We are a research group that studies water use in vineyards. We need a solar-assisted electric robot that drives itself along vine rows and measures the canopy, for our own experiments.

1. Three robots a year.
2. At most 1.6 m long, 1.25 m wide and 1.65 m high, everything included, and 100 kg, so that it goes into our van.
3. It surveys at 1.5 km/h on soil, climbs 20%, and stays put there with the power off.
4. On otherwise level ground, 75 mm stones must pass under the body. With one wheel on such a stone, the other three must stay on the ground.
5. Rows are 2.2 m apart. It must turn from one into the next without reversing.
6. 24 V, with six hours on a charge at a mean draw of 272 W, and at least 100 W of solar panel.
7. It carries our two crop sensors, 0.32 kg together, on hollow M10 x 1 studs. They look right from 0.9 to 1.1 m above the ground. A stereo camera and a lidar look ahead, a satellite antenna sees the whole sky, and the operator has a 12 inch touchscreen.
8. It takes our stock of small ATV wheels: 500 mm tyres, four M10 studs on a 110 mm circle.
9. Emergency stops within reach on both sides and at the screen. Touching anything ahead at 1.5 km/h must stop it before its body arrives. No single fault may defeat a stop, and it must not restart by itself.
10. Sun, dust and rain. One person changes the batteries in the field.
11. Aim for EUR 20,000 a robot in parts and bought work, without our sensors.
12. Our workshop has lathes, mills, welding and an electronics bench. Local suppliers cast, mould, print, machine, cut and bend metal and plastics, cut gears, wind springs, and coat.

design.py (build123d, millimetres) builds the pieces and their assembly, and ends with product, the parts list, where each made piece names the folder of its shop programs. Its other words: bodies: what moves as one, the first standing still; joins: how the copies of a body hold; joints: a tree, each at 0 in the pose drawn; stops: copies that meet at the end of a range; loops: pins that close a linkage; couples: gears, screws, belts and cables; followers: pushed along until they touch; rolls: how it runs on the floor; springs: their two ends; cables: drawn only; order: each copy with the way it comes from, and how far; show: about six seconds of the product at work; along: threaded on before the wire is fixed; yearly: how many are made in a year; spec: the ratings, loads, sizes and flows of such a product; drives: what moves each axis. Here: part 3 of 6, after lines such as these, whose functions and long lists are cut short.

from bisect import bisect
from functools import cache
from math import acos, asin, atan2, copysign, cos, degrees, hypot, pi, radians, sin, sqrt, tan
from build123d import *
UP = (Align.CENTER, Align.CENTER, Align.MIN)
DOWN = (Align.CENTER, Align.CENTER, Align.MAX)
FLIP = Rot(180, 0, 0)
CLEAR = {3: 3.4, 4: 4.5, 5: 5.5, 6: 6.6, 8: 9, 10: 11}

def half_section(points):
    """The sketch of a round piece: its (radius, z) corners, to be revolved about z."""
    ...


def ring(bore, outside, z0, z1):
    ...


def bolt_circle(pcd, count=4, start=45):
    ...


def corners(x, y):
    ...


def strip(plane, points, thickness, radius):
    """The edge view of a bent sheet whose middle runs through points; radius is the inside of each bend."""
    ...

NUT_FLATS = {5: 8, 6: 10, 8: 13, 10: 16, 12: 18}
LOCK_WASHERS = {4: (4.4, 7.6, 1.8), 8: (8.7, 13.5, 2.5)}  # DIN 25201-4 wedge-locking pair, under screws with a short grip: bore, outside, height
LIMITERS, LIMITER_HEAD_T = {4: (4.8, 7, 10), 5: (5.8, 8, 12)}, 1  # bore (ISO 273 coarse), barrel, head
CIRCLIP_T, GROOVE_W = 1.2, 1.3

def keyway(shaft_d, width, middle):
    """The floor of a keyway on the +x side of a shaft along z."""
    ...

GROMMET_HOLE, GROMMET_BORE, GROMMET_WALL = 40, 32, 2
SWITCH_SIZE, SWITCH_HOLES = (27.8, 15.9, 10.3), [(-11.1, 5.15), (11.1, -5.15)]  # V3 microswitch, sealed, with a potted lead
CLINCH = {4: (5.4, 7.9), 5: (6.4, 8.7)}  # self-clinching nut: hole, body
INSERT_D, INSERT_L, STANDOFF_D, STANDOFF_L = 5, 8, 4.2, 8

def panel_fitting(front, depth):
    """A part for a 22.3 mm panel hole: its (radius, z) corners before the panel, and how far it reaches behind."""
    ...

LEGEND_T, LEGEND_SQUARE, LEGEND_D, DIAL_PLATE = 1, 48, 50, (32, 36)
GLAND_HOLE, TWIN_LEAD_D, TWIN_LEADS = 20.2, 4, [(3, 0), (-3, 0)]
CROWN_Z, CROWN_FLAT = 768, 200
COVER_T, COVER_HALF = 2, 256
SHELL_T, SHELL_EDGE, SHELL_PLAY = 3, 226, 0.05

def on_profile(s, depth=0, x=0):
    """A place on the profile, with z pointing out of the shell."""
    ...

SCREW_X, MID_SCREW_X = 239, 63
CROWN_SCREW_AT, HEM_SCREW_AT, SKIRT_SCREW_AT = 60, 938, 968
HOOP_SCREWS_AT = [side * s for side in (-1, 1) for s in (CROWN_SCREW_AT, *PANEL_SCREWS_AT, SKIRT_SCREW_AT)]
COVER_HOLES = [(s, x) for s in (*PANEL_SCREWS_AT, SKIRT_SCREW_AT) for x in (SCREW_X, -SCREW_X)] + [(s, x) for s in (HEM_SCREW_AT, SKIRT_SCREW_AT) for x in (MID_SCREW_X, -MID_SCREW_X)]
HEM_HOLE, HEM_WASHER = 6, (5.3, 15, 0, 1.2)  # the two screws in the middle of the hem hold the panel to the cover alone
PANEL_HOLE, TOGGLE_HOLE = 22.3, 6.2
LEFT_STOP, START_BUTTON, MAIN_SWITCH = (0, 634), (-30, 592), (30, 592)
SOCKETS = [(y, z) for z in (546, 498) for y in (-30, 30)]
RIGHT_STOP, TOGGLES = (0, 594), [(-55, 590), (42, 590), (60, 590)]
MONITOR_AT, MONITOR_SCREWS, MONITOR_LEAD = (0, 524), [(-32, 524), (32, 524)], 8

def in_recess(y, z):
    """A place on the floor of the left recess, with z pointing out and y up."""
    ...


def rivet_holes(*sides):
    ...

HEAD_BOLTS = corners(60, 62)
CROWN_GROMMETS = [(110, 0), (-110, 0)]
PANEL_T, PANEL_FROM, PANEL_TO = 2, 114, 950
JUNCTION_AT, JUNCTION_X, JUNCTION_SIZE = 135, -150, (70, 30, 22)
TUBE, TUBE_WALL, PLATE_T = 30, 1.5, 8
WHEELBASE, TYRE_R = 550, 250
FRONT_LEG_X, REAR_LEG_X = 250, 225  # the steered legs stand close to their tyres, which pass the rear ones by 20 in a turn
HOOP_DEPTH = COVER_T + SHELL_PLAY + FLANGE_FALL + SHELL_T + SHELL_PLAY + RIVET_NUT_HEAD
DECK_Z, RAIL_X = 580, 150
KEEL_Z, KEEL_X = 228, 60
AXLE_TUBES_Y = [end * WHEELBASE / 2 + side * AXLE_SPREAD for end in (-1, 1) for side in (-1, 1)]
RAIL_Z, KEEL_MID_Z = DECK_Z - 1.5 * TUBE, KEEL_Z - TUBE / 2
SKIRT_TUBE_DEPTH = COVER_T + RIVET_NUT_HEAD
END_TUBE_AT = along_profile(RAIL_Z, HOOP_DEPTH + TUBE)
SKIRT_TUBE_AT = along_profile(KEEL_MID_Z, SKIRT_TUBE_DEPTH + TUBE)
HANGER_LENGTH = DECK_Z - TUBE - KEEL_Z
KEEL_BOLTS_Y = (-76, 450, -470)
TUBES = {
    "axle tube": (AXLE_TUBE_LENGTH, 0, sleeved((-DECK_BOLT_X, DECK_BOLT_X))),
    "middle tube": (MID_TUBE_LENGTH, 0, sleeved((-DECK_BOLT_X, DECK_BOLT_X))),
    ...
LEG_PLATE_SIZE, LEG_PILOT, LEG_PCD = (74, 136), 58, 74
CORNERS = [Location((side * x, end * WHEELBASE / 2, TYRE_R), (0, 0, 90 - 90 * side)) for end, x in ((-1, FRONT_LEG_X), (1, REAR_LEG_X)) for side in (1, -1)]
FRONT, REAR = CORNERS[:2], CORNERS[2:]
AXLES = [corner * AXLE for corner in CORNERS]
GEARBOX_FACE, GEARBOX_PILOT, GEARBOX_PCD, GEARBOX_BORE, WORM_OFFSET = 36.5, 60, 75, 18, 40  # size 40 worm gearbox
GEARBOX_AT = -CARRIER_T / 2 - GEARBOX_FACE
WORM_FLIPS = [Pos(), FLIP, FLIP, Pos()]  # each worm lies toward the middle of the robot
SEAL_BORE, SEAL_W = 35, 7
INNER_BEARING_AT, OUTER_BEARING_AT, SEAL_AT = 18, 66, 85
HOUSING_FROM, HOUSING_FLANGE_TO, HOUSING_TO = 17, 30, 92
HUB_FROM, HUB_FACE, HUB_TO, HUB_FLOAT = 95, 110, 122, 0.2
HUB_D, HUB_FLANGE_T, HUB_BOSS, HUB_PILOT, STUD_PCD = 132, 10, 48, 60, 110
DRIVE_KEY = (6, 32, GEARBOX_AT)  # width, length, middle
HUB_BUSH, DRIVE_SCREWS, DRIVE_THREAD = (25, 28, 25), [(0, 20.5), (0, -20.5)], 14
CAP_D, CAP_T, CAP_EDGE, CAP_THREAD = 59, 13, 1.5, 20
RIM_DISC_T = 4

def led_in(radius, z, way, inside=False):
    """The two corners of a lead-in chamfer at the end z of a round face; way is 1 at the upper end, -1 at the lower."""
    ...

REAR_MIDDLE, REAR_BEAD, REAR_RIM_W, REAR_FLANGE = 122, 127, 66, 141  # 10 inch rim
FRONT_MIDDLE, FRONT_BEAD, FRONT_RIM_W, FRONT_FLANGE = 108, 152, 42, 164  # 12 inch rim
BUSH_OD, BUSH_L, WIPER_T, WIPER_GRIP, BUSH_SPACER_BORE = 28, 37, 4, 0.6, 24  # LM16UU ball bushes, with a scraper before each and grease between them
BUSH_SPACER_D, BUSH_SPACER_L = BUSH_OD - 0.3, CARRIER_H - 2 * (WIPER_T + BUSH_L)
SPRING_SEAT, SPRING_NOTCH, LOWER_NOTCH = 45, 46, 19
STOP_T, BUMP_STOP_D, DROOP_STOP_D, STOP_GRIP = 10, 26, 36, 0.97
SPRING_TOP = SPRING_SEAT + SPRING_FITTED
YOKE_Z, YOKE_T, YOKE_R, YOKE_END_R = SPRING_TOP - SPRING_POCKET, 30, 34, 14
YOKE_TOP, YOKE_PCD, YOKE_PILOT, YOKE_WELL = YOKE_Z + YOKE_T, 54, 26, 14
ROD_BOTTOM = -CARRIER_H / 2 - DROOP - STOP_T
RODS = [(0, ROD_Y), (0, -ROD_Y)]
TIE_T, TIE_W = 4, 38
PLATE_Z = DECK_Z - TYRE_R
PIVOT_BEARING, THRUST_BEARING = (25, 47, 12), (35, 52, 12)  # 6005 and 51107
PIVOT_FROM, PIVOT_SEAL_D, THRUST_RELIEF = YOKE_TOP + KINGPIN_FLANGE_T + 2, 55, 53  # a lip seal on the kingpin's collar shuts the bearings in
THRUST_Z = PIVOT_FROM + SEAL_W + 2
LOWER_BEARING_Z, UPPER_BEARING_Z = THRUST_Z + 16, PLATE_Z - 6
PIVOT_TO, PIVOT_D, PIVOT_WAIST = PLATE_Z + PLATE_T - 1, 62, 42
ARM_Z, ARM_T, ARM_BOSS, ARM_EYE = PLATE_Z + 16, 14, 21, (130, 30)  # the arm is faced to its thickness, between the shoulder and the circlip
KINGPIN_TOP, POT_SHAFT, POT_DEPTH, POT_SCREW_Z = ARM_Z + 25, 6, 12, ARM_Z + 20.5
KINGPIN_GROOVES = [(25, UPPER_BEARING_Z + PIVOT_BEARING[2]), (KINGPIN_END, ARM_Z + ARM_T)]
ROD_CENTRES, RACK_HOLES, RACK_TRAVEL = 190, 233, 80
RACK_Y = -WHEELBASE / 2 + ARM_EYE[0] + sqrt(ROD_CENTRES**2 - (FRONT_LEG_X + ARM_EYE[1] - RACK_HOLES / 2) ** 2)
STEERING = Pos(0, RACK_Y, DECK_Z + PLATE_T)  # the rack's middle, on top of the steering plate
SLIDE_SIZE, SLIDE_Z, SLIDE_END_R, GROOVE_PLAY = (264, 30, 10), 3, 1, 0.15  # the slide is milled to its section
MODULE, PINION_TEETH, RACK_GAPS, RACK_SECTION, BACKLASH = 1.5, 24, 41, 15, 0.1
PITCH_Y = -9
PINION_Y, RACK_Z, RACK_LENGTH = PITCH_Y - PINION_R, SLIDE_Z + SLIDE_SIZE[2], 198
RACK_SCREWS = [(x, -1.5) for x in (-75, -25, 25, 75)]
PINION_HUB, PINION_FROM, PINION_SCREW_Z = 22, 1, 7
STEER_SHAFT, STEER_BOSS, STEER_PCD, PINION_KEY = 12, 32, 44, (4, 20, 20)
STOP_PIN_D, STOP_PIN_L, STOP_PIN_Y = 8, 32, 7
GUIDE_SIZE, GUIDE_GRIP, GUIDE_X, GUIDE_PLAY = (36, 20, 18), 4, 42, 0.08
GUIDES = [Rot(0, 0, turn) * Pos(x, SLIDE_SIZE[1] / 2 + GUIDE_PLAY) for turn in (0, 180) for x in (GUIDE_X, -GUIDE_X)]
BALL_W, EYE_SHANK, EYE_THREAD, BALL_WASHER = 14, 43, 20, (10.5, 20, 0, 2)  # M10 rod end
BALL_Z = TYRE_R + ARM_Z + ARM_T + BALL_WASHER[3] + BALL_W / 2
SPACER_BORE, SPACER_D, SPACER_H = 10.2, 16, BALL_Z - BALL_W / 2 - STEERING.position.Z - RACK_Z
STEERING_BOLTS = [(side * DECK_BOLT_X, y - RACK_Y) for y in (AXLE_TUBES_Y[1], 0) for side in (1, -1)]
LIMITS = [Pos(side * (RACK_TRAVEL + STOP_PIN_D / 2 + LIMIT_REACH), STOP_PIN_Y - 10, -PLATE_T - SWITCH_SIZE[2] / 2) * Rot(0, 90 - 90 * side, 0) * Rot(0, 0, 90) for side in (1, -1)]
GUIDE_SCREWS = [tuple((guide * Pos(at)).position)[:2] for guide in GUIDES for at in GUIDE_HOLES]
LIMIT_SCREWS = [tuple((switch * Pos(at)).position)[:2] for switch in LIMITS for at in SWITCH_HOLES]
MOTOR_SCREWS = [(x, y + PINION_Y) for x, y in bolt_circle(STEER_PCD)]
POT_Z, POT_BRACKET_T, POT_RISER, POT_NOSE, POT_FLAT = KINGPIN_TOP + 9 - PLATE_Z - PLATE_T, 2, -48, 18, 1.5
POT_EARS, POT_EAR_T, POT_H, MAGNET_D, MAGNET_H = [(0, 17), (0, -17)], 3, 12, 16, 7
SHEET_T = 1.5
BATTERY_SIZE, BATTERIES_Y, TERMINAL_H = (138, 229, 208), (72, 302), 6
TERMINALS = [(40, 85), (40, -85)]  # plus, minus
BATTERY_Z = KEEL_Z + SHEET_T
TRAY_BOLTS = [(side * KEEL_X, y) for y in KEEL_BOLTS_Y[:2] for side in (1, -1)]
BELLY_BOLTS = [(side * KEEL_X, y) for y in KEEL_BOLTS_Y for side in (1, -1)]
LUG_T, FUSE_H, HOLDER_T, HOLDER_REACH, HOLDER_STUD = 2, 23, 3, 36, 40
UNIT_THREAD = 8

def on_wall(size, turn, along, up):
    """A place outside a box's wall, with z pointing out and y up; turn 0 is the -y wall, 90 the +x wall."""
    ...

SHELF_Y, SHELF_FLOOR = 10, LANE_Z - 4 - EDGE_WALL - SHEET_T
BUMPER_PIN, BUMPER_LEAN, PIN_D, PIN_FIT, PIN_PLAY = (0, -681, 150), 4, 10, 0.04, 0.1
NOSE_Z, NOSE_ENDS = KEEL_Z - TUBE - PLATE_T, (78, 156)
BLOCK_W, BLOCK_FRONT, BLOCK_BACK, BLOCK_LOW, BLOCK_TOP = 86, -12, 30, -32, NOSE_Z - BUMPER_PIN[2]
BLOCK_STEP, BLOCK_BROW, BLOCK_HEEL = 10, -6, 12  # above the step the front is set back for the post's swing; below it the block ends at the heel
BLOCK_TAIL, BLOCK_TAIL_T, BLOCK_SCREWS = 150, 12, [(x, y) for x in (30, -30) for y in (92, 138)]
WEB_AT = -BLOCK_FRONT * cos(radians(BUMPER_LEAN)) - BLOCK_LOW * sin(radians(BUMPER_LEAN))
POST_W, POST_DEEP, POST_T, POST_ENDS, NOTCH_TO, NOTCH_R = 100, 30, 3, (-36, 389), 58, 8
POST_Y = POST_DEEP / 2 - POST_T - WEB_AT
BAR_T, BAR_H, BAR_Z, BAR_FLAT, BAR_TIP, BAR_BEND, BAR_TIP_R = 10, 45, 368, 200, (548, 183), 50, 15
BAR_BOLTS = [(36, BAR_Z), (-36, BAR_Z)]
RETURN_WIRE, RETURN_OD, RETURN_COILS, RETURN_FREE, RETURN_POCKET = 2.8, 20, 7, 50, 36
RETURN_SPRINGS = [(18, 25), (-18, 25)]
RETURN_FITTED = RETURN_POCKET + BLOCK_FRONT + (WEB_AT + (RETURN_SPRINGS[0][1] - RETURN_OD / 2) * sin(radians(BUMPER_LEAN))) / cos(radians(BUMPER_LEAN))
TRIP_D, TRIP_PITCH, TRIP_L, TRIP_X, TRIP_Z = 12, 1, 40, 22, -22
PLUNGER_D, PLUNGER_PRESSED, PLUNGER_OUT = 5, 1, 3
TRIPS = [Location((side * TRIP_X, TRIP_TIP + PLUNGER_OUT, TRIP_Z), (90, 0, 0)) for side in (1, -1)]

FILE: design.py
def make_bumper_block():
    """Its tail is screwed up to the nose plate; a set screw from behind holds the pin."""
    step = BLOCK_TOP - BLOCK_TAIL_T
    with BuildPart() as block:
        with BuildSketch(Plane.YZ):
            back = [(BLOCK_HEEL, BLOCK_LOW), (BLOCK_HEEL, BLOCK_STEP), (BLOCK_BACK, BLOCK_STEP), (BLOCK_BACK, step), (BLOCK_TAIL, step), (BLOCK_TAIL, BLOCK_TOP)]
            Polygon((BLOCK_FRONT, BLOCK_LOW), *back, (BLOCK_BROW, BLOCK_TOP), (BLOCK_BROW, BLOCK_STEP), (BLOCK_FRONT, BLOCK_STEP), align=None)
            Circle((PIN_D + PIN_FIT) / 2, mode=Mode.SUBTRACT)
        extrude(amount=BLOCK_W / 2, both=True)
        Cylinder(3, BLOCK_HEEL, rotation=(-90, 0, 0), align=UP, mode=Mode.SUBTRACT)
        with Locations(*[Location((x, BLOCK_FRONT, z), (90, 0, 0)) for x, z in RETURN_SPRINGS]):
            Cylinder(RETURN_OD / 2 + 1, RETURN_POCKET, align=DOWN, mode=Mode.SUBTRACT)
        with Locations(*BLOCK_SCREWS):
            Hole(CLEAR[6] / 2)
        with Locations(*TRIPS):
            Cylinder(TRIP_D / 2, 2 * TRIP_L, mode=Mode.SUBTRACT)
    return block.part


def make_bumper_switch():
    """Its nose lies on z = 0."""
    r = PLUNGER_D / 2 + 0.05
    with BuildPart() as body:
        revolve(half_section([(0, -TRIP_L), (TRIP_D / 2, -TRIP_L), (TRIP_D / 2, 0), (r, 0), (r, -6), (r + 1, -6), (r + 1, -10 - PLUNGER_PRESSED), (0, -10 - PLUNGER_PRESSED)]), Axis.Z)
    return body.part


def make_bumper_plunger():
    r, collar = PLUNGER_D / 2, -6 - PLUNGER_PRESSED
    with BuildPart() as plunger:
        revolve(half_section([(0, collar - 3), (r + 1, collar - 3), (r + 1, collar), (r, collar), (r, PLUNGER_OUT), (0, PLUNGER_OUT)]), Axis.Z)
    return plunger.part


def make_bumper_post():
    """A flat tube, whose back wall is cut away where it goes over the block."""
    inside = POST_W - 2 * POST_T
    with BuildPart() as post:
        with BuildSketch(Plane.XY.offset(POST_ENDS[0])):
            with Locations((0, POST_Y)):
                Rectangle(POST_W, POST_DEEP)
                Rectangle(inside, POST_DEEP - 2 * POST_T, mode=Mode.SUBTRACT)
        extrude(amount=POST_ENDS[1] - POST_ENDS[0])
        with BuildSketch(Plane.XZ):
            RectangleRounded(inside, 2 * NOTCH_TO, NOTCH_R)
        extrude(amount=-POST_DEEP, mode=Mode.SUBTRACT)
        Cylinder((PIN_D + PIN_PLAY) / 2, POST_W, rotation=(0, 90, 0), mode=Mode.SUBTRACT)
        with Locations(*[Location((x, -WEB_AT, z), (90, 0, 0)) for x, z in BAR_BOLTS]):
            Cylinder(CLEAR[6] / 2, POST_T, align=UP, mode=Mode.SUBTRACT)
    return post.part


def make_post_plug():
    """The tube's end lies on z = 0."""
    inside = (POST_W - 2 * POST_T, POST_DEEP - 2 * POST_T)
    with BuildPart() as plug:
        Box(POST_W, POST_DEEP, 3, align=UP)
        chamfer(plug.edges().group_by(Axis.Z)[-1], 1.5)
        Box(*inside, 14, align=DOWN)
        Box(inside[0] - 4, inside[1] - 4, 14, align=DOWN, mode=Mode.SUBTRACT)
    return plug.part


def make_bumper_bar():
    """Its back lies on y = 0."""
    side = [(BAR_FLAT, -BAR_T / 2), BAR_TIP]
    with BuildPart() as bar:
        extrude(strip(Plane.XY, [(-x, y) for x, y in reversed(side)] + side, BAR_T, BAR_BEND), amount=BAR_H / 2, both=True)
        fillet(bar.edges().filter_by(lambda e: abs(e.length - BAR_T) < 1e-3 and abs(e.center().X) > BAR_TIP[0] - 1), BAR_TIP_R)
        with Locations(*[Location((x, 0, 0), (90, 0, 0)) for x, z in BAR_BOLTS]):
            Cylinder(CLEAR[6] / 2, 2 * BAR_T, mode=Mode.SUBTRACT)
    return bar.part


POST_SPACER = (POST_W - BLOCK_W) / 2 - POST_T - 0.4


def make_post_spacer():
    return ring(PIN_D + 0.2, SPACER_D, 0, POST_SPACER)


def make_return_spring():
    return ring(RETURN_OD - 2 * RETURN_WIRE, RETURN_OD, 0, RETURN_FITTED)


# ---------------------------------------------------------------- Head: two boxes on a welded pedestal
BOX_SIZE, BOX_WALL, BOX_R, BOX_RIM, LID_H = (350, 240, 92), 3, 8, 2, 21
ROOF_T = 7  # under the mast, the lamps and the stalks
GASKET_T, GASKET_GAP, GASKET_STOP_D = 3, 2, 9  # a boss round each screw stops the foam at two thirds of its thickness
SEAL_RIB, SEAL_GROOVE, SEAL_T, LID_WALL = (2, 3.9), (6, 6), 6, 9  # a rib on each box goes 1.9 into the foam in its lid's groove: widths and heights
# A beam inside each long edge of a lid keeps it straight between the corner screws; its ends are shallow, to pass the lamps' nuts
LID_BEAM_HALF, LID_BEAM_KNEES, LID_BEAM_PLAY = 152, [(98, -30), (111, -5)], 0.5
WEEP_D, WEEPS_AT = 3, [(130, 7), (-130, 7)]  # in each box's lowest wall
BOX_SCREWS, BOSS_R, LID_SINK = corners(163, 108), 9, 5
LID_HOLE = 5.2  # under the M4 heads: a box and its lid may shrink 1 apart over the diagonal
LID = Pos(0, 0, BOX_SIZE[2] + GASKET_GAP)
FLANGE_SIZE, FLANGE_RIB, FLANGE_SCREWS = (176, 62), 4, corners(80, 23)  # the three flange plates and their screw heads are printed with the box
LOBE_R, LOBE_H, LOBES, BACK_RIM, BACK_HOLE = 12, 9, corners(BOX_SIZE[0] / 2 - BOX_R, BOX_SIZE[1] / 2 - BOX_R), 4, (5, 6)
DIMPLE_D, DIMPLE_DEEP, DIMPLE_GRID = 7, 0.8, (22, 214, 13, 2)  # two rows on each box's back: pitches and counts
BOX_BACK, BOX_Z, CONSOLE_TILT = -8, 965, 51
SENSOR_BOX = Location((0, BOX_BACK, BOX_Z), (90, 0, 0))
CONSOLE = Location((0, 93, 956), (-CONSOLE_TILT, 0, 0))
ROOF_Z = BOX_Z + BOX_SIZE[1] / 2
BASE_SIZE, BASE_T, BRACKET_T = (320, 170), 4, 3
COLUMN, COLUMN_WALL, COLUMN_TOP = 40, 3, 1000
COLUMN_Y = BOX_BACK + BRACKET_T + COLUMN / 2
COLUMN_DRAIN, COLUMN_DRAIN_D = [(0, COLUMN_Y)], 8  # through the base and the crown
COLUMN_LENGTH = COLUMN_TOP - CROWN_Z - BASE_T
MOUNT_SIZE, MOUNT_SCREWS, GUSSET_X, GUSSET_REACH = (270, 200), corners(108, 66), 126, 95
GUSSET_EYE, GUSSET_EYE_D = (45, 915), 24
MOUNT_WINDOW, MOUNT_WINDOW_X = (80, 104), 72
# Two level ribs tie the gussets to the column, and carry the console's moment as a couple in their own planes; the upper one shuts the column
RIB_HALF, RIB_END, UPPER_RIB_DEEP, LOWER_RIB_DEEP, LOWER_RIB_Z = GUSSET_X - BRACKET_T / 2, 30, 45, 62, 884
WING_SCREWS = [(-148, 75), (-148, -10)]
WING_REACH, WING_ENDS, WING_FLANGE, WING_LEAD = -270, (935, ROOF_Z), 44, (-234, 1027)
RADIOMETER_AT, MULTISPECTRAL_AT = (18, 1062), (18, 965)
STUD_D, STUD_BORE, STUD_L, STUD_HOLE = 10, 6, 13, 10.4  # hollow M10 x 1 studs, for the leads
LIGHT_AT, LAMPS_AT, MAST_AT = (138, -42), [(122, -87), (-120, -87)], (30, -42)
STALKS = {"air": ((-143, -25), 202), "camera": ((-105, -40), 138)}  # place, height
STALK_D, STALK_STUD, STALK_RELIEF = 14, 8, (8.4, 2)
FORK_SCREWS = [(27, 0), (-27, 0)]
SONAR_THREAD, SONAR_PITCH = 26.4, 1.814  # 3/4 inch pipe thread
STEREO_AT, STEREO_SIZE, STEREO_SUNK = (62, 40), (157, 38, 47), 29
LIDAR_AT, LIDAR_SIZE, LIDAR_SUNK = (10, -56), (136, 73, 45), 33
SENSOR_SCREWS, SENSOR_LEAD_D = [(50, 0), (-50, 0)], 16
SCREEN_X, SCREEN_SIZE, SCREEN_BODY, SCREEN_SCREWS = 16, (280, 212, 10), (250, 184, 38), corners(133, 70)
BUTTONS = [(-146, 33 * (k - 2.5)) for k in range(6)]
CARD_BOSS = 9
CARDS = {"Input unit": ((0, 42), (150, 90, 28)), "Relay board": ((0, -52), (138, 56, 18)), "Satellite receiver": ((122, 5), (84, 50, 18)), "USB hub": ((-122, 28), (84, 50, 18))}
CARD_SCREWS = [(x + side * (size[0] / 2 - 6), y) for (x, y), size in CARDS.values() for side in (1, -1)]


def on_roof(x, y):
    return Pos(x, y, ROOF_Z)


SONARS = [SENSOR_BOX * on_wall(BOX_SIZE, turn, along, 50) for turn, along in ((90, -48), (270, 48))]
BOX_GLANDS = [SENSOR_BOX * on_wall(BOX_SIZE, turn, along, 46) for turn, along in ((90, 62), (270, -62), (0, -60), (0, 60))]
CONSOLE_GLANDS = [CONSOLE * on_wall(BOX_SIZE, 180, along, 46) for along in (-45, 22, 64)]
ROOF_STUDS = [on_roof(*at) for at in (*LAMPS_AT, *(place for place, height in STALKS.values()))]
WING_STUDS = [Location((WING_REACH, y, z), (0, -90, 0)) for y, z in (RADIOMETER_AT, MULTISPECTRAL_AT)]


def make_head_base():
    with BuildPart() as base:
        with BuildSketch():
            RectangleRounded(*BASE_SIZE, 12)
            for places, d in ((HEAD_BOLTS, CLEAR[6]), (CROWN_GROMMETS, GROMMET_HOLE + 14), (COLUMN_DRAIN, COLUMN_DRAIN_D)):
                with Locations(*places):
                    Circle(d / 2, mode=Mode.SUBTRACT)
        extrude(amount=BASE_T)
    return base.part


def make_column():
    with BuildPart() as column:
        with BuildSketch():
            Rectangle(COLUMN, COLUMN)
            Rectangle(COLUMN - 2 * COLUMN_WALL, COLUMN - 2 * COLUMN_WALL, mode=Mode.SUBTRACT)
        extrude(amount=COLUMN_LENGTH)
    return column.part


def make_mount_plate():
    """One for each box, which stands on z = 0."""
    with BuildPart() as plate:
        with BuildSketch():
            RectangleRounded(*MOUNT_SIZE, 6)
            with Locations((MOUNT_WINDOW_X, 0), (-MOUNT_WINDOW_X, 0)):
                RectangleRounded(*MOUNT_WINDOW, 12, mode=Mode.SUBTRACT)
            with Locations(*MOUNT_SCREWS):
                Circle(CLINCH[5][0] / 2, mode=Mode.SUBTRACT)
        extrude(amount=-BRACKET_T)
    return plate.part


def make_gusset():
    """Its x and y are the robot's y and z."""
    top, foot = ((CONSOLE * Pos(0, reach, -BRACKET_T)).position for reach in (-GUSSET_REACH, GUSSET_REACH))
    front = BOX_BACK + BRACKET_T
    with BuildPart() as gusset:
        with BuildSketch():
            Polygon((front, foot.Z), (foot.Y, foot.Z), (top.Y, top.Z), (front, top.Z), align=None)
            with Locations(GUSSET_EYE):
                Circle(GUSSET_EYE_D / 2, mode=Mode.SUBTRACT)
        extrude(amount=BRACKET_T / 2, both=True)
    return gusset.part


def rib_outline(deep):
    """Its straight edge lies on y = 0, against the sensor box's plate."""
    side = [(RIB_HALF, 0), (RIB_HALF, RIB_END), (COLUMN, deep)]
    with BuildSketch() as outline:
        Polygon(*side, *[(-x, y) for x, y in reversed(side)], align=None)
    return outline.sketch


def make_upper_rib():
    with BuildPart() as rib:
        extrude(rib_outline(UPPER_RIB_DEEP), amount=BRACKET_T)
    return rib.part


def make_lower_rib():
    with BuildPart() as rib:
        extrude(rib_outline(LOWER_RIB_DEEP), amount=BRACKET_T)
        Box(COLUMN + 0.2, COLUMN, BRACKET_T, align=(Align.CENTER, Align.MIN, Align.MIN), mode=Mode.SUBTRACT)
    return rib.part


def box_outline(grow):
    with BuildSketch() as outline:
        RectangleRounded(BOX_SIZE[0] + 2 * grow, BOX_SIZE[1] + 2 * grow, BOX_R + grow)
    return outline.sketch


def box_inside(grow):
    """The room in a box or lid, with a boss in each corner."""
    with BuildSketch() as inside:
        add(box_outline(grow))
        r = BOSS_R - BOX_WALL - grow
        for x, y in BOX_SCREWS:
            with Locations((x + copysign(r, x), y + copysign(r, y))):
                RectangleRounded(4 * r, 4 * r, r, mode=Mode.SUBTRACT)
    return inside.sketch


def seal_band(width, middle=BOX_RIM - LID_WALL / 2):
    """A band along the box's sealing line, which runs inside the corner screws."""
    with BuildSketch() as line:
        add(box_inside(middle + width / 2))
        add(box_inside(middle - width / 2), mode=Mode.SUBTRACT)
    return line.sketch


def open_box(lower_wall, roof, holes):
    """A box on its back; holes are (place, diameter) with z pointing out of the wall."""
    depth = BOX_SIZE[2]
    with BuildPart() as box:
        extrude(box_outline(0), amount=depth)
        extrude(Plane.XY.offset(depth) * box_outline(BOX_RIM), amount=-6)
        extrude(box_outline(BOX_RIM), amount=BACK_RIM)
        with Locations(*LOBES):
            Cylinder(LOBE_R, LOBE_H, align=UP)
            Cylinder(BACK_HOLE[0] / 2, BACK_HOLE[1], align=UP, mode=Mode.SUBTRACT)
        with GridLocations(*DIMPLE_GRID):
            Cone(DIMPLE_D / 2, DIMPLE_D / 4, DIMPLE_DEEP, align=UP, mode=Mode.SUBTRACT)
        with BuildSketch(Plane.XY.offset(BOX_WALL)):
            add(box_inside(-BOX_WALL))
            with Locations((0, BOX_SIZE[1] / 2)):
                Rectangle(BOX_SIZE[0], 2 * roof, mode=Mode.SUBTRACT)
        extrude(amount=depth, mode=Mode.SUBTRACT)
        extrude(Plane.XY.offset(depth) * seal_band(SEAL_RIB[0], SEAL_RIB[0] / 2 - BOX_WALL), amount=SEAL_RIB[1])
        flanges = [on_wall(BOX_SIZE, turn, 0, depth / 2) for turn in (90, 270, lower_wall)]
        with BuildSketch(*flanges):
            RectangleRounded(*FLANGE_SIZE, 8)
            RectangleRounded(FLANGE_SIZE[0] - 2 * FLANGE_RIB, FLANGE_SIZE[1] - 2 * FLANGE_RIB, 8 - FLANGE_RIB, mode=Mode.SUBTRACT)
            with Locations(*FLANGE_SCREWS):
                Circle(6)
        extrude(amount=BOX_RIM)
        with Locations(*[flange * Pos(x, y, BOX_RIM) for flange in flanges for x, y in FLANGE_SCREWS]):
            Cone(3.8, 2.8, 2, align=UP)
            Cylinder(1.3, 2, align=UP, mode=Mode.SUBTRACT)
        with Locations(*[(x, y, depth) for x, y in BOX_SCREWS]):
            Cylinder(INSERT_D / 2, INSERT_L + 2, align=DOWN, mode=Mode.SUBTRACT)
        weeps = [(on_wall(BOX_SIZE, lower_wall, *at), WEEP_D) for at in WEEPS_AT]
        for place, d in holes + weeps + [(Pos(x, y) * FLIP, LIMITERS[5][1]) for x, y in MOUNT_SCREWS]:
            with Locations(place):
                Cylinder(d / 2, roof, align=DOWN, mode=Mode.SUBTRACT)
    return box.part


def make_sensor_box():
    forks = [on_roof(*MAST_AT) * Pos(at) for at in FORK_SCREWS]
    kinds = ((SONARS, SONAR_THREAD + 0.6), (BOX_GLANDS, GLAND_HOLE), (ROOF_STUDS, STUD_HOLE), ([on_roof(*LIGHT_AT)], PANEL_HOLE), (forks, CLEAR[5]))
    holes = [(SENSOR_BOX.inverse() * place, d) for places, d in kinds for place in places]
    with BuildPart() as box:
        add(open_box(0, ROOF_T, holes + [(Pos(at) * FLIP, LIMITERS[5][1]) for at in WING_SCREWS]))
        with Locations(*[(x, y, BOX_WALL) for x, y in CARD_SCREWS]):
            Cylinder(5.5, CARD_BOSS, align=UP)
            Cylinder(INSERT_D / 2, CARD_BOSS, align=UP, mode=Mode.SUBTRACT)
    return box.part


def make_console_box():
    return open_box(180, BOX_WALL, [(CONSOLE.inverse() * place, GLAND_HOLE) for place in CONSOLE_GLANDS])


def make_box_gasket():
    with BuildPart() as gasket:
        extrude(seal_band(SEAL_GROOVE[0] - 0.2), amount=SEAL_T)
    return gasket.part


def make_sensor_gasket():
    """Behind the stereo camera and the lidar, round the lead and the screws."""
    with BuildPart() as gasket:
        with BuildSketch():
            SlotOverall(2 * SENSOR_SCREWS[0][0] + 30, 30)
            Circle(SENSOR_LEAD_D / 2, mode=Mode.SUBTRACT)
            with Locations(*SENSOR_SCREWS):
                Circle(GASKET_STOP_D / 2 + 0.5, mode=Mode.SUBTRACT)
        extrude(amount=GASKET_T)
    return gasket.part


def plain_lid():
    with BuildPart() as lid:
        extrude(box_outline(BOX_RIM), amount=LID_H)
        fillet(lid.edges().group_by(Axis.Z)[-1], 3)
        with Locations(*[(x, y, LID_H) for x, y in LOBES]):
            Cylinder(LOBE_R, LOBE_H, align=DOWN)
        extrude(box_inside(BOX_RIM - LID_WALL), amount=LID_H - BOX_WALL, mode=Mode.SUBTRACT)
        extrude(seal_band(SEAL_GROOVE[0]), amount=SEAL_GROOVE[1], mode=Mode.SUBTRACT)
        wall = BOX_SIZE[1] / 2 + BOX_RIM - LID_WALL
        side = [*LID_BEAM_KNEES, (LID_BEAM_HALF, LID_BEAM_KNEES[-1][1]), (LID_BEAM_HALF, LID_H - BOX_WALL)]
        with BuildSketch(*[Plane.XZ.offset(end * (wall - LID_BEAM_PLAY - BOX_WALL / 2)) for end in (1, -1)]):
            Polygon(*side, *[(-x, z) for x, z in reversed(side)], align=None)
        extrude(amount=BOX_WALL / 2, both=True)
        with Locations((0, wall - LID_BEAM_PLAY), (0, LID_BEAM_PLAY - wall)):
            Box(2 * LID_BEAM_HALF, 2 * LID_BEAM_PLAY, LID_H - BOX_WALL, align=UP)
        with Locations(*BOX_SCREWS):
            Cylinder(GASKET_STOP_D / 2, GASKET_GAP, align=DOWN)
        with Locations(*[(x, y, LID_H) for x, y in BOX_SCREWS]):
            CounterBoreHole(LID_HOLE / 2, 4.25, LID_SINK)
    return lid.part


def make_sensor_lid():
    with BuildPart() as lid:
        add(plain_lid())
        for (x, y), (width, height, depth), sunk in ((STEREO_AT, STEREO_SIZE, STEREO_SUNK), (LIDAR_AT, LIDAR_SIZE, LIDAR_SUNK)):
            with Locations((x, y, LID_H)):
                Box(width + 1 + 2 * BOX_WALL, height + 1 + 2 * BOX_WALL, sunk + GASKET_GAP + BOX_WALL, align=DOWN)
                Box(width + 1, height + 1, sunk + GASKET_GAP, align=DOWN, mode=Mode.SUBTRACT)
                Hole(SENSOR_LEAD_D / 2)
                with Locations(*[(u, v, -sunk) for u, v in SENSOR_SCREWS]):
                    Cylinder(GASKET_STOP_D / 2, GASKET_GAP, align=DOWN)
                    Hole(CLEAR[4] / 2)
        with Locations((STEREO_AT[0], STEREO_AT[1] + 28, LID_H)):
            Box(STEREO_SIZE[0] + 14, BOX_WALL, 32, align=UP)  # visor
    return lid.part


def make_console_lid():
    with BuildPart() as lid:
        add(plain_lid())
        with BuildSketch(Plane.XY.offset(LID_H)):
            with Locations((SCREEN_X, 0)):
                RectangleRounded(SCREEN_BODY[0] + 2, SCREEN_BODY[1] + 2, 2)
                with Locations(*SCREEN_SCREWS):
                    Circle(LIMITERS[4][1] / 2)
            with Locations(*BUTTONS):
                Circle(PANEL_HOLE / 2)
        extrude(amount=-BOX_WALL, mode=Mode.SUBTRACT)
    return lid.part


SCREEN_GLASS = (236, 172, 1)


def make_screen_case():
    with BuildPart() as case:
        Box(*SCREEN_SIZE, align=UP)
        fillet(case.edges().filter_by(Axis.Z), 5)
        chamfer(case.edges().group_by(Axis.Z)[-1], 2)
        Box(*SCREEN_BODY, align=DOWN)
        with Locations((0, -3, SCREEN_SIZE[2])):
            Box(SCREEN_GLASS[0] + 3, SCREEN_GLASS[1] + 3, 3, align=DOWN, mode=Mode.SUBTRACT)
            with Locations((-80, SCREEN_GLASS[1] / 2 + 11, 0)):
                with GridLocations(11, 0, 6, 1):
                    Cylinder(3.5, 1.6)  # keys
        with Locations(*SCREEN_SCREWS):
            Cylinder(2, UNIT_THREAD, align=UP, mode=Mode.SUBTRACT)
    return case.part


def make_screen_glass():
    with BuildPart() as glass:
        with Locations((0, -3, SCREEN_SIZE[2] - 3)):
            Box(*SCREEN_GLASS, align=UP)
    return glass.part


def sensor_case(size, radius):
    with BuildPart() as case:
        Box(*size, align=UP)
        fillet(case.edges().filter_by(Axis.Z), radius)
        with Locations(*SENSOR_SCREWS):
            Cylinder(2, UNIT_THREAD, align=UP, mode=Mode.SUBTRACT)
    return case.part


STEREO_LENSES = [(x, 0, STEREO_SIZE[2]) for x in (60, -60)]


def make_stereo_camera():
    with BuildPart() as camera:
        add(sensor_case(STEREO_SIZE, 4))
        with Locations(*STEREO_LENSES):
            Cylinder(9, 4, align=DOWN, mode=Mode.SUBTRACT)
    return camera.part


def make_stereo_lens():
    with BuildPart() as lens:
        Cylinder(9, 3, align=UP)
    return lens.part


def make_lidar():
    with BuildPart() as lidar:
        add(sensor_case(LIDAR_SIZE, 6))
        chamfer(lidar.edges().group_by(Axis.Z)[-1], 4)
        with Locations((0, 0, LIDAR_SIZE[2])):
            Box(LIDAR_SIZE[0] - 24, LIDAR_SIZE[1] - 28, 2, mode=Mode.SUBTRACT)  # window
    return lidar.part


def make_sonar():
    r = SONAR_THREAD / 2
    with BuildPart() as sonar:
        revolve(half_section([(0, -18), (r, -18), (r, 0), (18, 0), (18, 6), (16, 16), (13, 16), (8, 6), (0, 6)]), Axis.Z)
    return sonar.part


def card(name):
    """A bought unit with an ear at each end."""
    middle, (width, length, height) = CARDS[name]
    with BuildPart() as case:
        Box(width, length, 2, align=UP)
        Box(width - 24, length - 6, height, align=UP)
        with Locations((width / 2 - 6, 0), (6 - width / 2, 0)):
            Hole(CLEAR[4] / 2)
    return case.part


LIGHT_D, LIGHT_BASE, LIGHT_TIER, LIGHT_CAP = 56, 48, 49, 66


def make_light_base():
    return panel_fitting([(22, 0), (22, 14), (LIGHT_D / 2, 20), (LIGHT_D / 2, LIGHT_BASE), (0, LIGHT_BASE)], 16)


def light_tier(height):
    r = LIGHT_D / 2
    with BuildPart() as tier:
        revolve(half_section([(0, 0), (r, 0), (r, 5), (r - 0.8, 6), (r - 0.8, height - 2), (r - 2, height), (0, height)]), Axis.Z)
    return tier.part


def stud():
    return ring(STUD_BORE, STUD_D, -STUD_L, 0)


LAMP_SIZE, LAMP_UP, LAMP_AHEAD = (72, 36, 76), 66, 20


def make_lamp_body():
    """It shines toward -y."""
    width, depth, height = LAMP_SIZE
    with BuildPart() as lamp:
        with Locations((0, -LAMP_AHEAD, LAMP_UP)):
            Box(*LAMP_SIZE)
            fillet(lamp.edges().filter_by(Axis.Y), 10)
            with Locations((0, depth / 2 + 6, 0)):
                with GridLocations(9, 0, 7, 1):
                    Box(3, 12, height - 14)  # cooling fins
        extrude(strip(Plane.XZ.offset(8), [(-width / 2 - 1, LAMP_UP + 8), (-width / 2 - 1, 5.5), (width / 2 + 1, 5.5), (width / 2 + 1, LAMP_UP + 8)], 3, 3), amount=11, both=True)
        Cylinder(6.5, 7, align=UP)
        add(stud())
    return lamp.part


def make_lamp_lens():
    with BuildPart() as lens:
        with BuildSketch(Plane.XZ.offset(LAMP_AHEAD + LAMP_SIZE[1] / 2)):
            with Locations((0, LAMP_UP)):
                RectangleRounded(LAMP_SIZE[0] - 14, LAMP_SIZE[2] - 14, 6)
        extrude(amount=2)
    return lens.part


def stalk_outside(height):
    r, neck, relief = STUD_D / 2, STALK_RELIEF[0] / 2, STALK_RELIEF[1]
    return [*led_in(r, -STUD_L, -1), (r, -relief), (neck, -relief), (neck, 0), (STALK_D / 2, 0), (STALK_D / 2, height), (neck, height), (neck, height + relief), (r, height + relief), *led_in(r, height + STALK_STUD, 1)]


def stalk(height):
    with BuildPart() as tube:
        revolve(half_section([(STUD_BORE / 2, -STUD_L), *stalk_outside(height), (STUD_BORE / 2, height + STALK_STUD)]), Axis.Z)
    return tube.part


def make_air_stalk():
    return stalk(STALKS["air"][1])

def make_camera_stalk():
    return stalk(STALKS["camera"][1])


def stalk_case(size):
    with BuildPart() as case:
        Box(*size, align=UP)
        fillet(case.edges(), 3)
        Cylinder(STUD_D / 2, STALK_STUD + 1, align=UP, mode=Mode.SUBTRACT)
    return case.part


def make_air_sensor():
    with BuildPart() as sensor:
        add(stalk_case((75, 40, 35)))
        with Locations((0, -20, 18), (0, 20, 18)):
            with GridLocations(8, 0, 6, 1):
                Box(3, 4, 18, mode=Mode.SUBTRACT)  # louvres
    return sensor.part


def make_row_camera():
    with BuildPart() as camera:
        add(stalk_case((45, 32, 45)))
        with Locations(Location((0, -16, 26), (90, 0, 0))):
            Cylinder(11, 8, align=UP)
    return camera.part


def make_sensor_wing():
    """Carries the crop sensors, which look to the right."""
    t, inner = BRACKET_T, WING_SCREWS[0][0] + 11
    with BuildPart() as wing:
        extrude(strip(Plane.XY.offset(WING_ENDS[0]), [(inner, BOX_BACK + t / 2), (WING_REACH + t / 2, BOX_BACK + t / 2), (WING_REACH + t / 2, WING_FLANGE)], t, 4), amount=WING_ENDS[1] - WING_ENDS[0], dir=(0, 0, 1))
        holes = [(place, STUD_HOLE) for place in WING_STUDS] + [(SENSOR_BOX * Pos(at), CLINCH[5][0]) for at in WING_SCREWS] + [(SENSOR_BOX * Pos(WING_LEAD[0], WING_LEAD[1] - BOX_Z), 30)]
        for place, d in holes:
            with Locations(place):
                Cylinder(d / 2, t, align=DOWN, mode=Mode.SUBTRACT)
    return wing.part


def make_radiometer():
    """In its white radiation shield."""
    with BuildPart() as radiometer:
        revolve(half_section([(0, 0), (11.5, 0), (11.5, 18), (17, 22), (17, 100), (14.5, 100), (14.5, 84), (5, 84), (5, 80), (0, 80)]), Axis.Z)
        add(stud())
    return radiometer.part


def make_multispectral_camera():
    with BuildPart() as camera:
        Box(56, 44, 54, align=UP)
        fillet(camera.edges().filter_by(Axis.Z), 5)
        revolve(half_section([(0, 54), (15, 54), (15, 70), (18, 72), (18, 80), (14, 80), (12, 75), (0, 75)]), Axis.Z)
        add(stud())
    return camera.part


# The mast folds either way in a fork, and a wing screw clamps it; a cane or wire that it meets pushes it over.
FOLD_AHEAD, FOLD_BACK = 90, 80
FORK_BASE, FORK_SLOT, FORK_CHEEK, FORK_R, FORK_NUT_SUNK, HINGE_Z = (70, 36, 6), 16.2, 6, 16, 2.5, 30
TONGUE_HALF, SOCKET_FROM, SOCKET_FLOOR, SOCKET_TO, SOCKET_D = 12, 22, 27, 57, 28
MAST = on_roof(*MAST_AT) * Pos(0, 0, HINGE_Z)
MAST_D, MAST_WALL, MAST_LENGTH = 20, 2, 310
ANTENNA_THREAD, ANTENNA_PITCH = 15.875, 2.309  # 5/8-11 survey thread
PLUG_D, PLUG_SEAT, PLUG_COLLAR, PLUG_STUD, PLUG_RELIEF = 22, 20, 6, 15, (12.6, 4)
ANTENNA_Z = SOCKET_FLOOR + MAST_LENGTH + PLUG_COLLAR
PLUG_OUTSIDE = [
    *led_in(MAST_D / 2 - MAST_WALL - 0.05, -PLUG_SEAT, -1), (MAST_D / 2 - MAST_WALL - 0.05, 0), (PLUG_D / 2, 0), (PLUG_D / 2, PLUG_COLLAR),
    (PLUG_RELIEF[0] / 2, PLUG_COLLAR), (PLUG_RELIEF[0] / 2, PLUG_COLLAR + PLUG_RELIEF[1]), (ANTENNA_THREAD / 2, PLUG_COLLAR + PLUG_RELIEF[1]),
    (ANTENNA_THREAD / 2, PLUG_COLLAR + PLUG_STUD - 1.5), (ANTENNA_THREAD / 2 - 1.5, PLUG_COLLAR + PLUG_STUD),
]


def make_mast_fork():
    with BuildPart() as fork:
        with BuildSketch():
            RectangleRounded(*FORK_BASE[:2], 8)
            with Locations(*FORK_SCREWS):
                Circle(CLEAR[5] / 2, mode=Mode.SUBTRACT)
        extrude(amount=FORK_BASE[2])
        with BuildSketch(Plane.YZ) as cheek:
            Rectangle(2 * FORK_R, HINGE_Z + FORK_R, align=(Align.CENTER, Align.MIN))
            fillet(cheek.vertices().group_by(Axis.Y)[-1], FORK_R - 1)
        extrude(amount=FORK_SLOT / 2 + FORK_CHEEK, both=True)
        floor, rise = HINGE_Z - TONGUE_HALF, radians(90 - FOLD_BACK)
        knee = TONGUE_HALF * tan(rise / 2)
        with BuildSketch(Plane.YZ):
            Polygon((-FORK_R, floor), (knee, floor), (FORK_R, floor + (FORK_R - knee) * tan(rise)), (FORK_R, 2 * HINGE_Z), (-FORK_R, 2 * HINGE_Z), align=None)
        extrude(amount=FORK_SLOT / 2, both=True, mode=Mode.SUBTRACT)
        with Locations(Location((0, 0, HINGE_Z), (0, 90, 0))):
            Hole(3.15)
        with BuildSketch(Plane.YZ.offset(-FORK_SLOT / 2 - FORK_CHEEK)):
            with Locations((0, HINGE_Z)):
                RegularPolygon(NUT_FLATS[6] / 2 + 0.15, 6, major_radius=False, rotation=30)
        extrude(amount=FORK_NUT_SUNK, mode=Mode.SUBTRACT)
    return fork.part


def make_mast_foot():
    with BuildPart() as foot:
        with BuildSketch(Plane.YZ):
            Circle(TONGUE_HALF - 1)
            with Locations((0, 4)):
                Rectangle(2 * TONGUE_HALF, SOCKET_FROM - 4, align=(Align.CENTER, Align.MIN))
            Circle(3.15, mode=Mode.SUBTRACT)
        extrude(amount=FORK_SLOT / 2, both=True)
        bore = MAST_D / 2 + 0.1
        revolve(half_section([(0, SOCKET_FROM), (SOCKET_D / 2, SOCKET_FROM), *led_in(SOCKET_D / 2, SOCKET_TO, 1), *led_in(bore, SOCKET_TO, 1, True)[::-1], (bore, SOCKET_FLOOR), (0, SOCKET_FLOOR)]), Axis.Z)
    return foot.part


def make_mast():
    return ring(MAST_D - 2 * MAST_WALL, MAST_D, 0, MAST_LENGTH)


def make_mast_plug():
    with BuildPart() as plug:
        revolve(half_section([(0, -PLUG_SEAT), *PLUG_OUTSIDE, (0, PLUG_COLLAR + PLUG_STUD)]), Axis.Z)
    return plug.part


def make_antenna():
    with BuildPart() as antenna:
        revolve(half_section([(ANTENNA_THREAD / 2, 0), (13, 0), (15, 7), (29, 8), (29, 14), (22, 24), (10, 27), (0, 27), (0, 17), (ANTENNA_THREAD / 2, 17)]), Axis.Z)
    return antenna.part


# ---------------------------------------------------------------- Where every copy stands
def on(frames, *places):
    return [frame * place for frame in frames for place in places]


def spots(points, z=0, turn=Pos()):
    return [Pos(x, y, z) * turn for x, y in points]


def up(z):
    return Pos(0, 0, z)


def behind(thickness):
    """The far face of a panel, looking away from it."""
    return up(-thickness) * FLIP


HERE, HALF_TURN, ALONG_Y = Pos(), Rot(0, 0, 180), Rot(0, 0, 90)
BOTH = [HERE, HALF_TURN]
AT = {}

# Frame and shell
SKIRT_TUBE = on_profile(SKIRT_TUBE_AT, SKIRT_TUBE_DEPTH + TUBE / 2)
HEM_SCREWS = on(BOTH, *[on_profile(HEM_SCREW_AT, 0, x) for x in (MID_SCREW_X, -MID_SCREW_X)])
AT["Axle tube"] = [Pos(0, y, DECK_Z - TUBE / 2) for y in AXLE_TUBES_Y]
AT["Middle tube"] = [up(DECK_Z - TUBE / 2)]
AT["Deck rail"] = spots([(RAIL_X, 0), (-RAIL_X, 0)], RAIL_Z, ALONG_Y)
AT["Keel rail"] = spots([(KEEL_X, 0), (-KEEL_X, 0)], KEEL_MID_Z, ALONG_Y)
AT["Hanger"] = spots([(x, AXLE_TUBES_Y[1]) for x in (KEEL_X, -KEEL_X)], KEEL_Z + HANGER_LENGTH / 2, Rot(0, 90, 0))
AT["End tube"] = on(BOTH, on_profile(END_TUBE_AT, HOOP_DEPTH + TUBE / 2))
AT["Skirt tube"] = on(BOTH, SKIRT_TUBE)
AT["Crown tube"] = on(BOTH, Pos(0, HEAD_BOLTS[0][1], CROWN_Z - COVER_T - TUBE / 2))
AT["Hoop"] = [Pos(SCREW_X, 0), Pos(-SCREW_X, 0)]
AT["Leg plate"] = on(CORNERS, up(PLATE_Z))
AT["Nose plate"] = [Pos(0, BUMPER_PIN[1], NOSE_Z)]
AT["Cable shelf"] = [turn * Pos(RAIL_X - TUBE / 2, side * SHELF_Y, SHELF_FLOOR) for turn, side in zip(BOTH, (1, -1))]
AT["Edge strip"] = on(AT["Cable shelf"], up(SHEET_T / 2), up(SHEET_T / 2) * FLIP)
AT["Hoop nut"] = on(AT["Hoop"], *[on_profile(s, HOOP_DEPTH) for s in HOOP_SCREWS_AT])
AT["Skirt nut"] = on(AT["Skirt tube"], *spots([hole[:2] for hole in TUBES["skirt tube"][2]], TUBE / 2))
AT["Left flank"], AT["Right flank"] = [HERE], [HALF_TURN]
AT["Corner cover"] = AT["Opposite corner cover"] = AT["End cover"] = AT["Solar panel"] = AT["Solar cells"] = BOTH
AT["Seam rivet"] = on(BOTH, *[place for place, d in rivet_holes(-1, 1)])
AT["Junction box"] = on(BOTH, on_profile(JUNCTION_AT, -PANEL_T, JUNCTION_X))
AT["Crown cover"] = [up(CROWN_Z - COVER_T)]
AT["Crown grommet"] = spots(CROWN_GROMMETS, CROWN_Z)
AT["Crown screw"] = spots(corners(SCREW_X, CROWN_SCREW_AT), CROWN_Z)
AT["Cover screw"] = on(BOTH, *[on_profile(s, -PANEL_T if s < PANEL_TO else 0, x) for s, x in COVER_HOLES if (s, abs(x)) != (HEM_SCREW_AT, MID_SCREW_X)])
AT["Hem screw"], AT["Hem washer"], AT["Hem nut"] = (on(HEM_SCREWS, side) for side in (up(PANEL_T), behind(COVER_T), behind(COVER_T + HEM_WASHER[3])))

# Controls on the flanks and the console
CONSOLE_FACE, SENSOR_FACE = CONSOLE * LID * up(LID_H), SENSOR_BOX * LID * up(LID_H)
KEYBOARD = on([CONSOLE_FACE], *spots(BUTTONS))
FLANK_STOPS = [in_recess(*LEFT_STOP), HALF_TURN * in_recess(*RIGHT_STOP)]
AT["Stop plate"], AT["Stop disc"], AT["Dial plate"] = [FLANK_STOPS[0] * Rot(0, 0, 45)], FLANK_STOPS[1:], [in_recess(*MAIN_SWITCH)]
AT["Stop body"] = AT["Stop head"] = [*on(FLANK_STOPS, up(LEGEND_T)), KEYBOARD[0], KEYBOARD[5]]
AT["Button body"] = [in_recess(*START_BUTTON), *KEYBOARD[1:5]]
AT["White cap"], AT["Blue cap"], AT["Green cap"], AT["Amber cap"] = [KEYBOARD[1]], [KEYBOARD[2]], [in_recess(*START_BUTTON), KEYBOARD[3]], [KEYBOARD[4]]
AT["Main switch"], AT["Socket"] = [in_recess(*MAIN_SWITCH) * up(-SHELL_T)], [in_recess(*at) for at in SOCKETS]
AT["Flank nut"] = on([*FLANK_STOPS, AT["Button body"][0], *AT["Socket"]], behind(SHELL_T)) + on(AT["Dial plate"], up(LEGEND_T))
AT["Console nut"] = on(KEYBOARD, behind(BOX_WALL))
AT["Toggle nut"] = [HALF_TURN * in_recess(*at) * ALONG_Y for at in TOGGLES]
AT["Toggle"] = on(AT["Toggle nut"], up(-SHELL_T))
AT["Battery monitor"] = [HALF_TURN * in_recess(*MONITOR_AT)]
AT["Monitor screw"] = [HALF_TURN * in_recess(*at) * behind(SHELL_T) for at in MONITOR_SCREWS]

# Wheel drives and wheels
AT["Gearbox"] = AT["Wheel motor"] = [axle * up(GEARBOX_AT) * flip for axle, flip in zip(AXLES, WORM_FLIPS)]
AT["Gearbox output"] = on(AXLES, up(GEARBOX_AT))
AT["Hub housing"] = AT["Hub shaft"] = AT["Hub"] = AXLES
AT["Hub bearing inner"] = AT["Hub bearing outer"] = on(AXLES, up(INNER_BEARING_AT), up(OUTER_BEARING_AT))
AT["Hub seal"], AT["Hub circlip"] = on(AXLES, up(SEAL_AT)), on(AXLES, up(INNER_BEARING_AT - CIRCLIP_T))
AT["Drive key"] = on(AXLES, keyway(GEARBOX_BORE, DRIVE_KEY[0], DRIVE_KEY[2]))
AT["Hub bush"], AT["Drive screw"] = on(AXLES, up(HUB_TO - 1 - HUB_BUSH[2])), on(AXLES, *spots(DRIVE_SCREWS, HUB_TO + CAP_T))
AT["Housing screw"] = on(AXLES, *spots(bolt_circle(GEARBOX_PCD), HOUSING_FLANGE_TO))
AT["Wheel stud"] = on(AXLES, *spots(bolt_circle(STUD_PCD), HUB_FACE - HUB_FLANGE_T, FLIP))
AT["Wheel nut"] = on(AXLES, *spots(bolt_circle(STUD_PCD), HUB_FACE + RIM_DISC_T))
AT["Hub cap"], AT["Cap screw"] = on(AXLES, up(HUB_TO)), on(AXLES, up(HUB_TO + CAP_T))
AT["Hub plate"] = on(AXLES, up(HUB_TO + CAP_T))
AT["Front rim"], AT["Rear rim"] = AXLES[:2], AXLES[2:]
AT["Front tyre"] = [axle * up(FRONT_MIDDLE) * flip for axle, flip in zip(AXLES, (HERE, FLIP))]
AT["Rear tyre"] = on(AXLES[2:], up(REAR_MIDDLE))

# Legs
AT["Carrier"] = AT["Damper body"] = AT["Damper rod"] = CORNERS
AT["Bush"] = on(CORNERS, *spots(RODS, BUSH_SPACER_L / 2), *spots(RODS, -BUSH_SPACER_L / 2, FLIP))
AT["Bush spacer"], AT["Rod wiper"] = on(CORNERS, *spots(RODS, -BUSH_SPACER_L / 2)), on(AT["Bush"], up(BUSH_L))
AT["Guide rod"] = AT["Droop stop"] = on(CORNERS, *spots(RODS, ROD_BOTTOM))
AT["Yoke"], AT["Tie plate"] = on(CORNERS, up(YOKE_Z)), on(CORNERS, up(ROD_BOTTOM - TIE_T))
AT["Rod screw"], AT["Tie lock washer"] = on(CORNERS, *spots(RODS, YOKE_TOP)), on(CORNERS, *spots(RODS, ROD_BOTTOM - TIE_T, FLIP))
AT["Tie screw"] = on(AT["Tie lock washer"], up(LOCK_WASHERS[8][2]))
AT["Leg spring"], AT["Bump stop"] = on(CORNERS, up(SPRING_SEAT)), on(CORNERS, up(SPRING_TOP - STOP_T))
AT["Damper nut"] = on(CORNERS, up(YOKE_TOP - YOKE_WELL))
AT["Yoke screw"] = on(CORNERS, *spots(bolt_circle(YOKE_PCD), YOKE_Z, FLIP))
AT["Rear post"], AT["Post cap"], AT["Pivot housing"] = REAR, on(REAR, up(PIVOT_TO)), FRONT
AT["Leg screw"] = [corner * Pos(x, y, PLATE_Z + PLATE_T + POT_BRACKET_T * (k == 0 and y < 0)) for k, corner in enumerate(CORNERS) for x, y in bolt_circle(LEG_PCD)]

# Steering
KINGPINS = AT["Kingpin"] = [Pos(corner.position) * ALONG_Y for corner in FRONT]
POT = FRONT[0] * up(PLATE_Z + PLATE_T)
STEER_MOTOR = STEERING * Pos(0, PINION_Y, -PLATE_T)
ROD_PINS = [Vector(side * RACK_HOLES / 2, RACK_Y, BALL_Z) for side in (1, -1)]
ARM_PINS = [Vector(side * (FRONT_LEG_X + ARM_EYE[1]), ARM_EYE[0] - WHEELBASE / 2, BALL_Z) for side in (1, -1)]
TRACK_RODS = [Location(Plane(a, x_dir=b - a, z_dir=(0, 0, 1))) for a, b in zip(ROD_PINS, ARM_PINS)]
AT["Thrust shaft washer"] = AT["Thrust housing washer"] = on(FRONT, up(THRUST_Z))
AT["Pivot seal"] = on(FRONT, up(PIVOT_FROM + SEAL_W) * FLIP)
AT["Pivot bearing inner"] = AT["Pivot bearing outer"] = on(FRONT, up(LOWER_BEARING_Z), up(UPPER_BEARING_Z))
AT["Bearing spacer"] = on(FRONT, up(LOWER_BEARING_Z + PIVOT_BEARING[2]))
AT["Kingpin circlip"], AT["Arm circlip"] = (on(KINGPINS, up(z)) for d, z in KINGPIN_GROOVES)
AT["Steering arm"] = [pin * up(ARM_Z + ARM_T / 2) * flip for pin, flip in zip(KINGPINS, (HERE, FLIP))]
AT["Pot bracket"], AT["Pot body"], AT["Pot magnet"] = [POT], [POT * up(POT_Z + POT_BRACKET_T)], [KINGPINS[0] * up(KINGPIN_TOP)]
AT["Pot bolt"], AT["Pot nut"] = on(AT["Pot body"], *spots(POT_EARS, POT_EAR_T)), on(AT["Pot body"], *spots(POT_EARS, -POT_BRACKET_T, FLIP))
AT["Pot screw"] = [KINGPINS[0] * Location((POT_FLAT + 8, 0, POT_SCREW_Z), (0, 90, 0))]
AT["Steering plate"], AT["Steering bolt"] = [STEERING], on([STEERING], *spots(STEERING_BOLTS))
AT["Steering nut"] = on(AT["Steering bolt"], behind(PLATE_T + TUBE))
AT["Steering gearbox"] = AT["Steering motor"] = AT["Steering shaft"] = [STEER_MOTOR]
AT["Motor screw"] = on([STEERING], *spots(MOTOR_SCREWS))
AT["Pinion"] = [STEERING * Pos(0, PINION_Y)]
AT["Pinion key"] = [STEER_MOTOR * keyway(STEER_SHAFT, PINION_KEY[0], PINION_KEY[2])]
AT["Pinion screw"] = on(AT["Pinion"], Location((-PINION_HUB / 2, 0, PINION_SCREW_Z), (0, -90, 0)))
AT["Rack slide"], AT["Rack"] = [STEERING * up(SLIDE_Z)], [STEERING * Pos(0, PITCH_Y, RACK_Z)]
AT["Rack screw"] = on([STEERING], *spots(RACK_SCREWS, RACK_Z + RACK_SECTION))
AT["Stop pin"] = [STEERING * Pos(0, STOP_PIN_Y, RACK_Z - STOP_PIN_L)]
AT["Rack guide"], AT["Guide screw"] = on([STEERING], *GUIDES), on([STEERING], *spots(GUIDE_SCREWS, GUIDE_SIZE[2]))
AT["Limit switch"] = AT["Limit lever"] = on([STEERING], *LIMITS)
AT["Limit screw"] = on([STEERING], *spots(LIMIT_SCREWS, -PLATE_T - SWITCH_SIZE[2], FLIP))
AT["Rod end"] = AT["Rod ball"] = on(TRACK_RODS, HERE, Pos(ROD_CENTRES, 0) * HALF_TURN)
AT["Track rod"], AT["Track rod nut"] = on(TRACK_RODS, Pos(ROD_CENTRES / 2, 0)), on(AT["Rod end"], Location((EYE_SHANK, 0, 0), (0, 90, 0)))
AT["Rod spacer"] = on(TRACK_RODS, up(-BALL_W / 2 - SPACER_H))
AT["Ball washer"] = on(TRACK_RODS, Pos(ROD_CENTRES, 0, -BALL_W / 2 - BALL_WASHER[3]))
AT["Rack pin"], AT["Arm pin"] = on(TRACK_RODS, up(BALL_W / 2)), on(TRACK_RODS, Pos(ROD_CENTRES, 0, BALL_W / 2))

# Batteries and electronics
POLES = on([Pos(0, y, BATTERY_Z + BATTERY_SIZE[2] + TERMINAL_H) for y in BATTERIES_Y], *spots(TERMINALS))
MAIN_POLE = 2
FUSE = POLES[MAIN_POLE] * Pos(0, -HOLDER_REACH, HOLDER_T)
AT["Battery tray"], AT["Belly plate"] = [up(KEEL_Z)], [up(KEEL_Z - TUBE - SHEET_T)]
AT["Battery stop"] = [Pos(0, y, BATTERY_Z) * turn for y, turn in zip(KEEL_BOLTS_Y, BOTH)]
AT["Keel bolt"] = [Pos(x, y, KEEL_Z + 2 * SHEET_T * ((x, y) in TRAY_BOLTS)) for x, y in BELLY_BOLTS]
AT["Keel nut"] = spots(BELLY_BOLTS, KEEL_Z - TUBE - SHEET_T, FLIP)
AT["Battery"] = AT["Battery strap"] = [Pos(0, y, BATTERY_Z) for y in BATTERIES_Y]
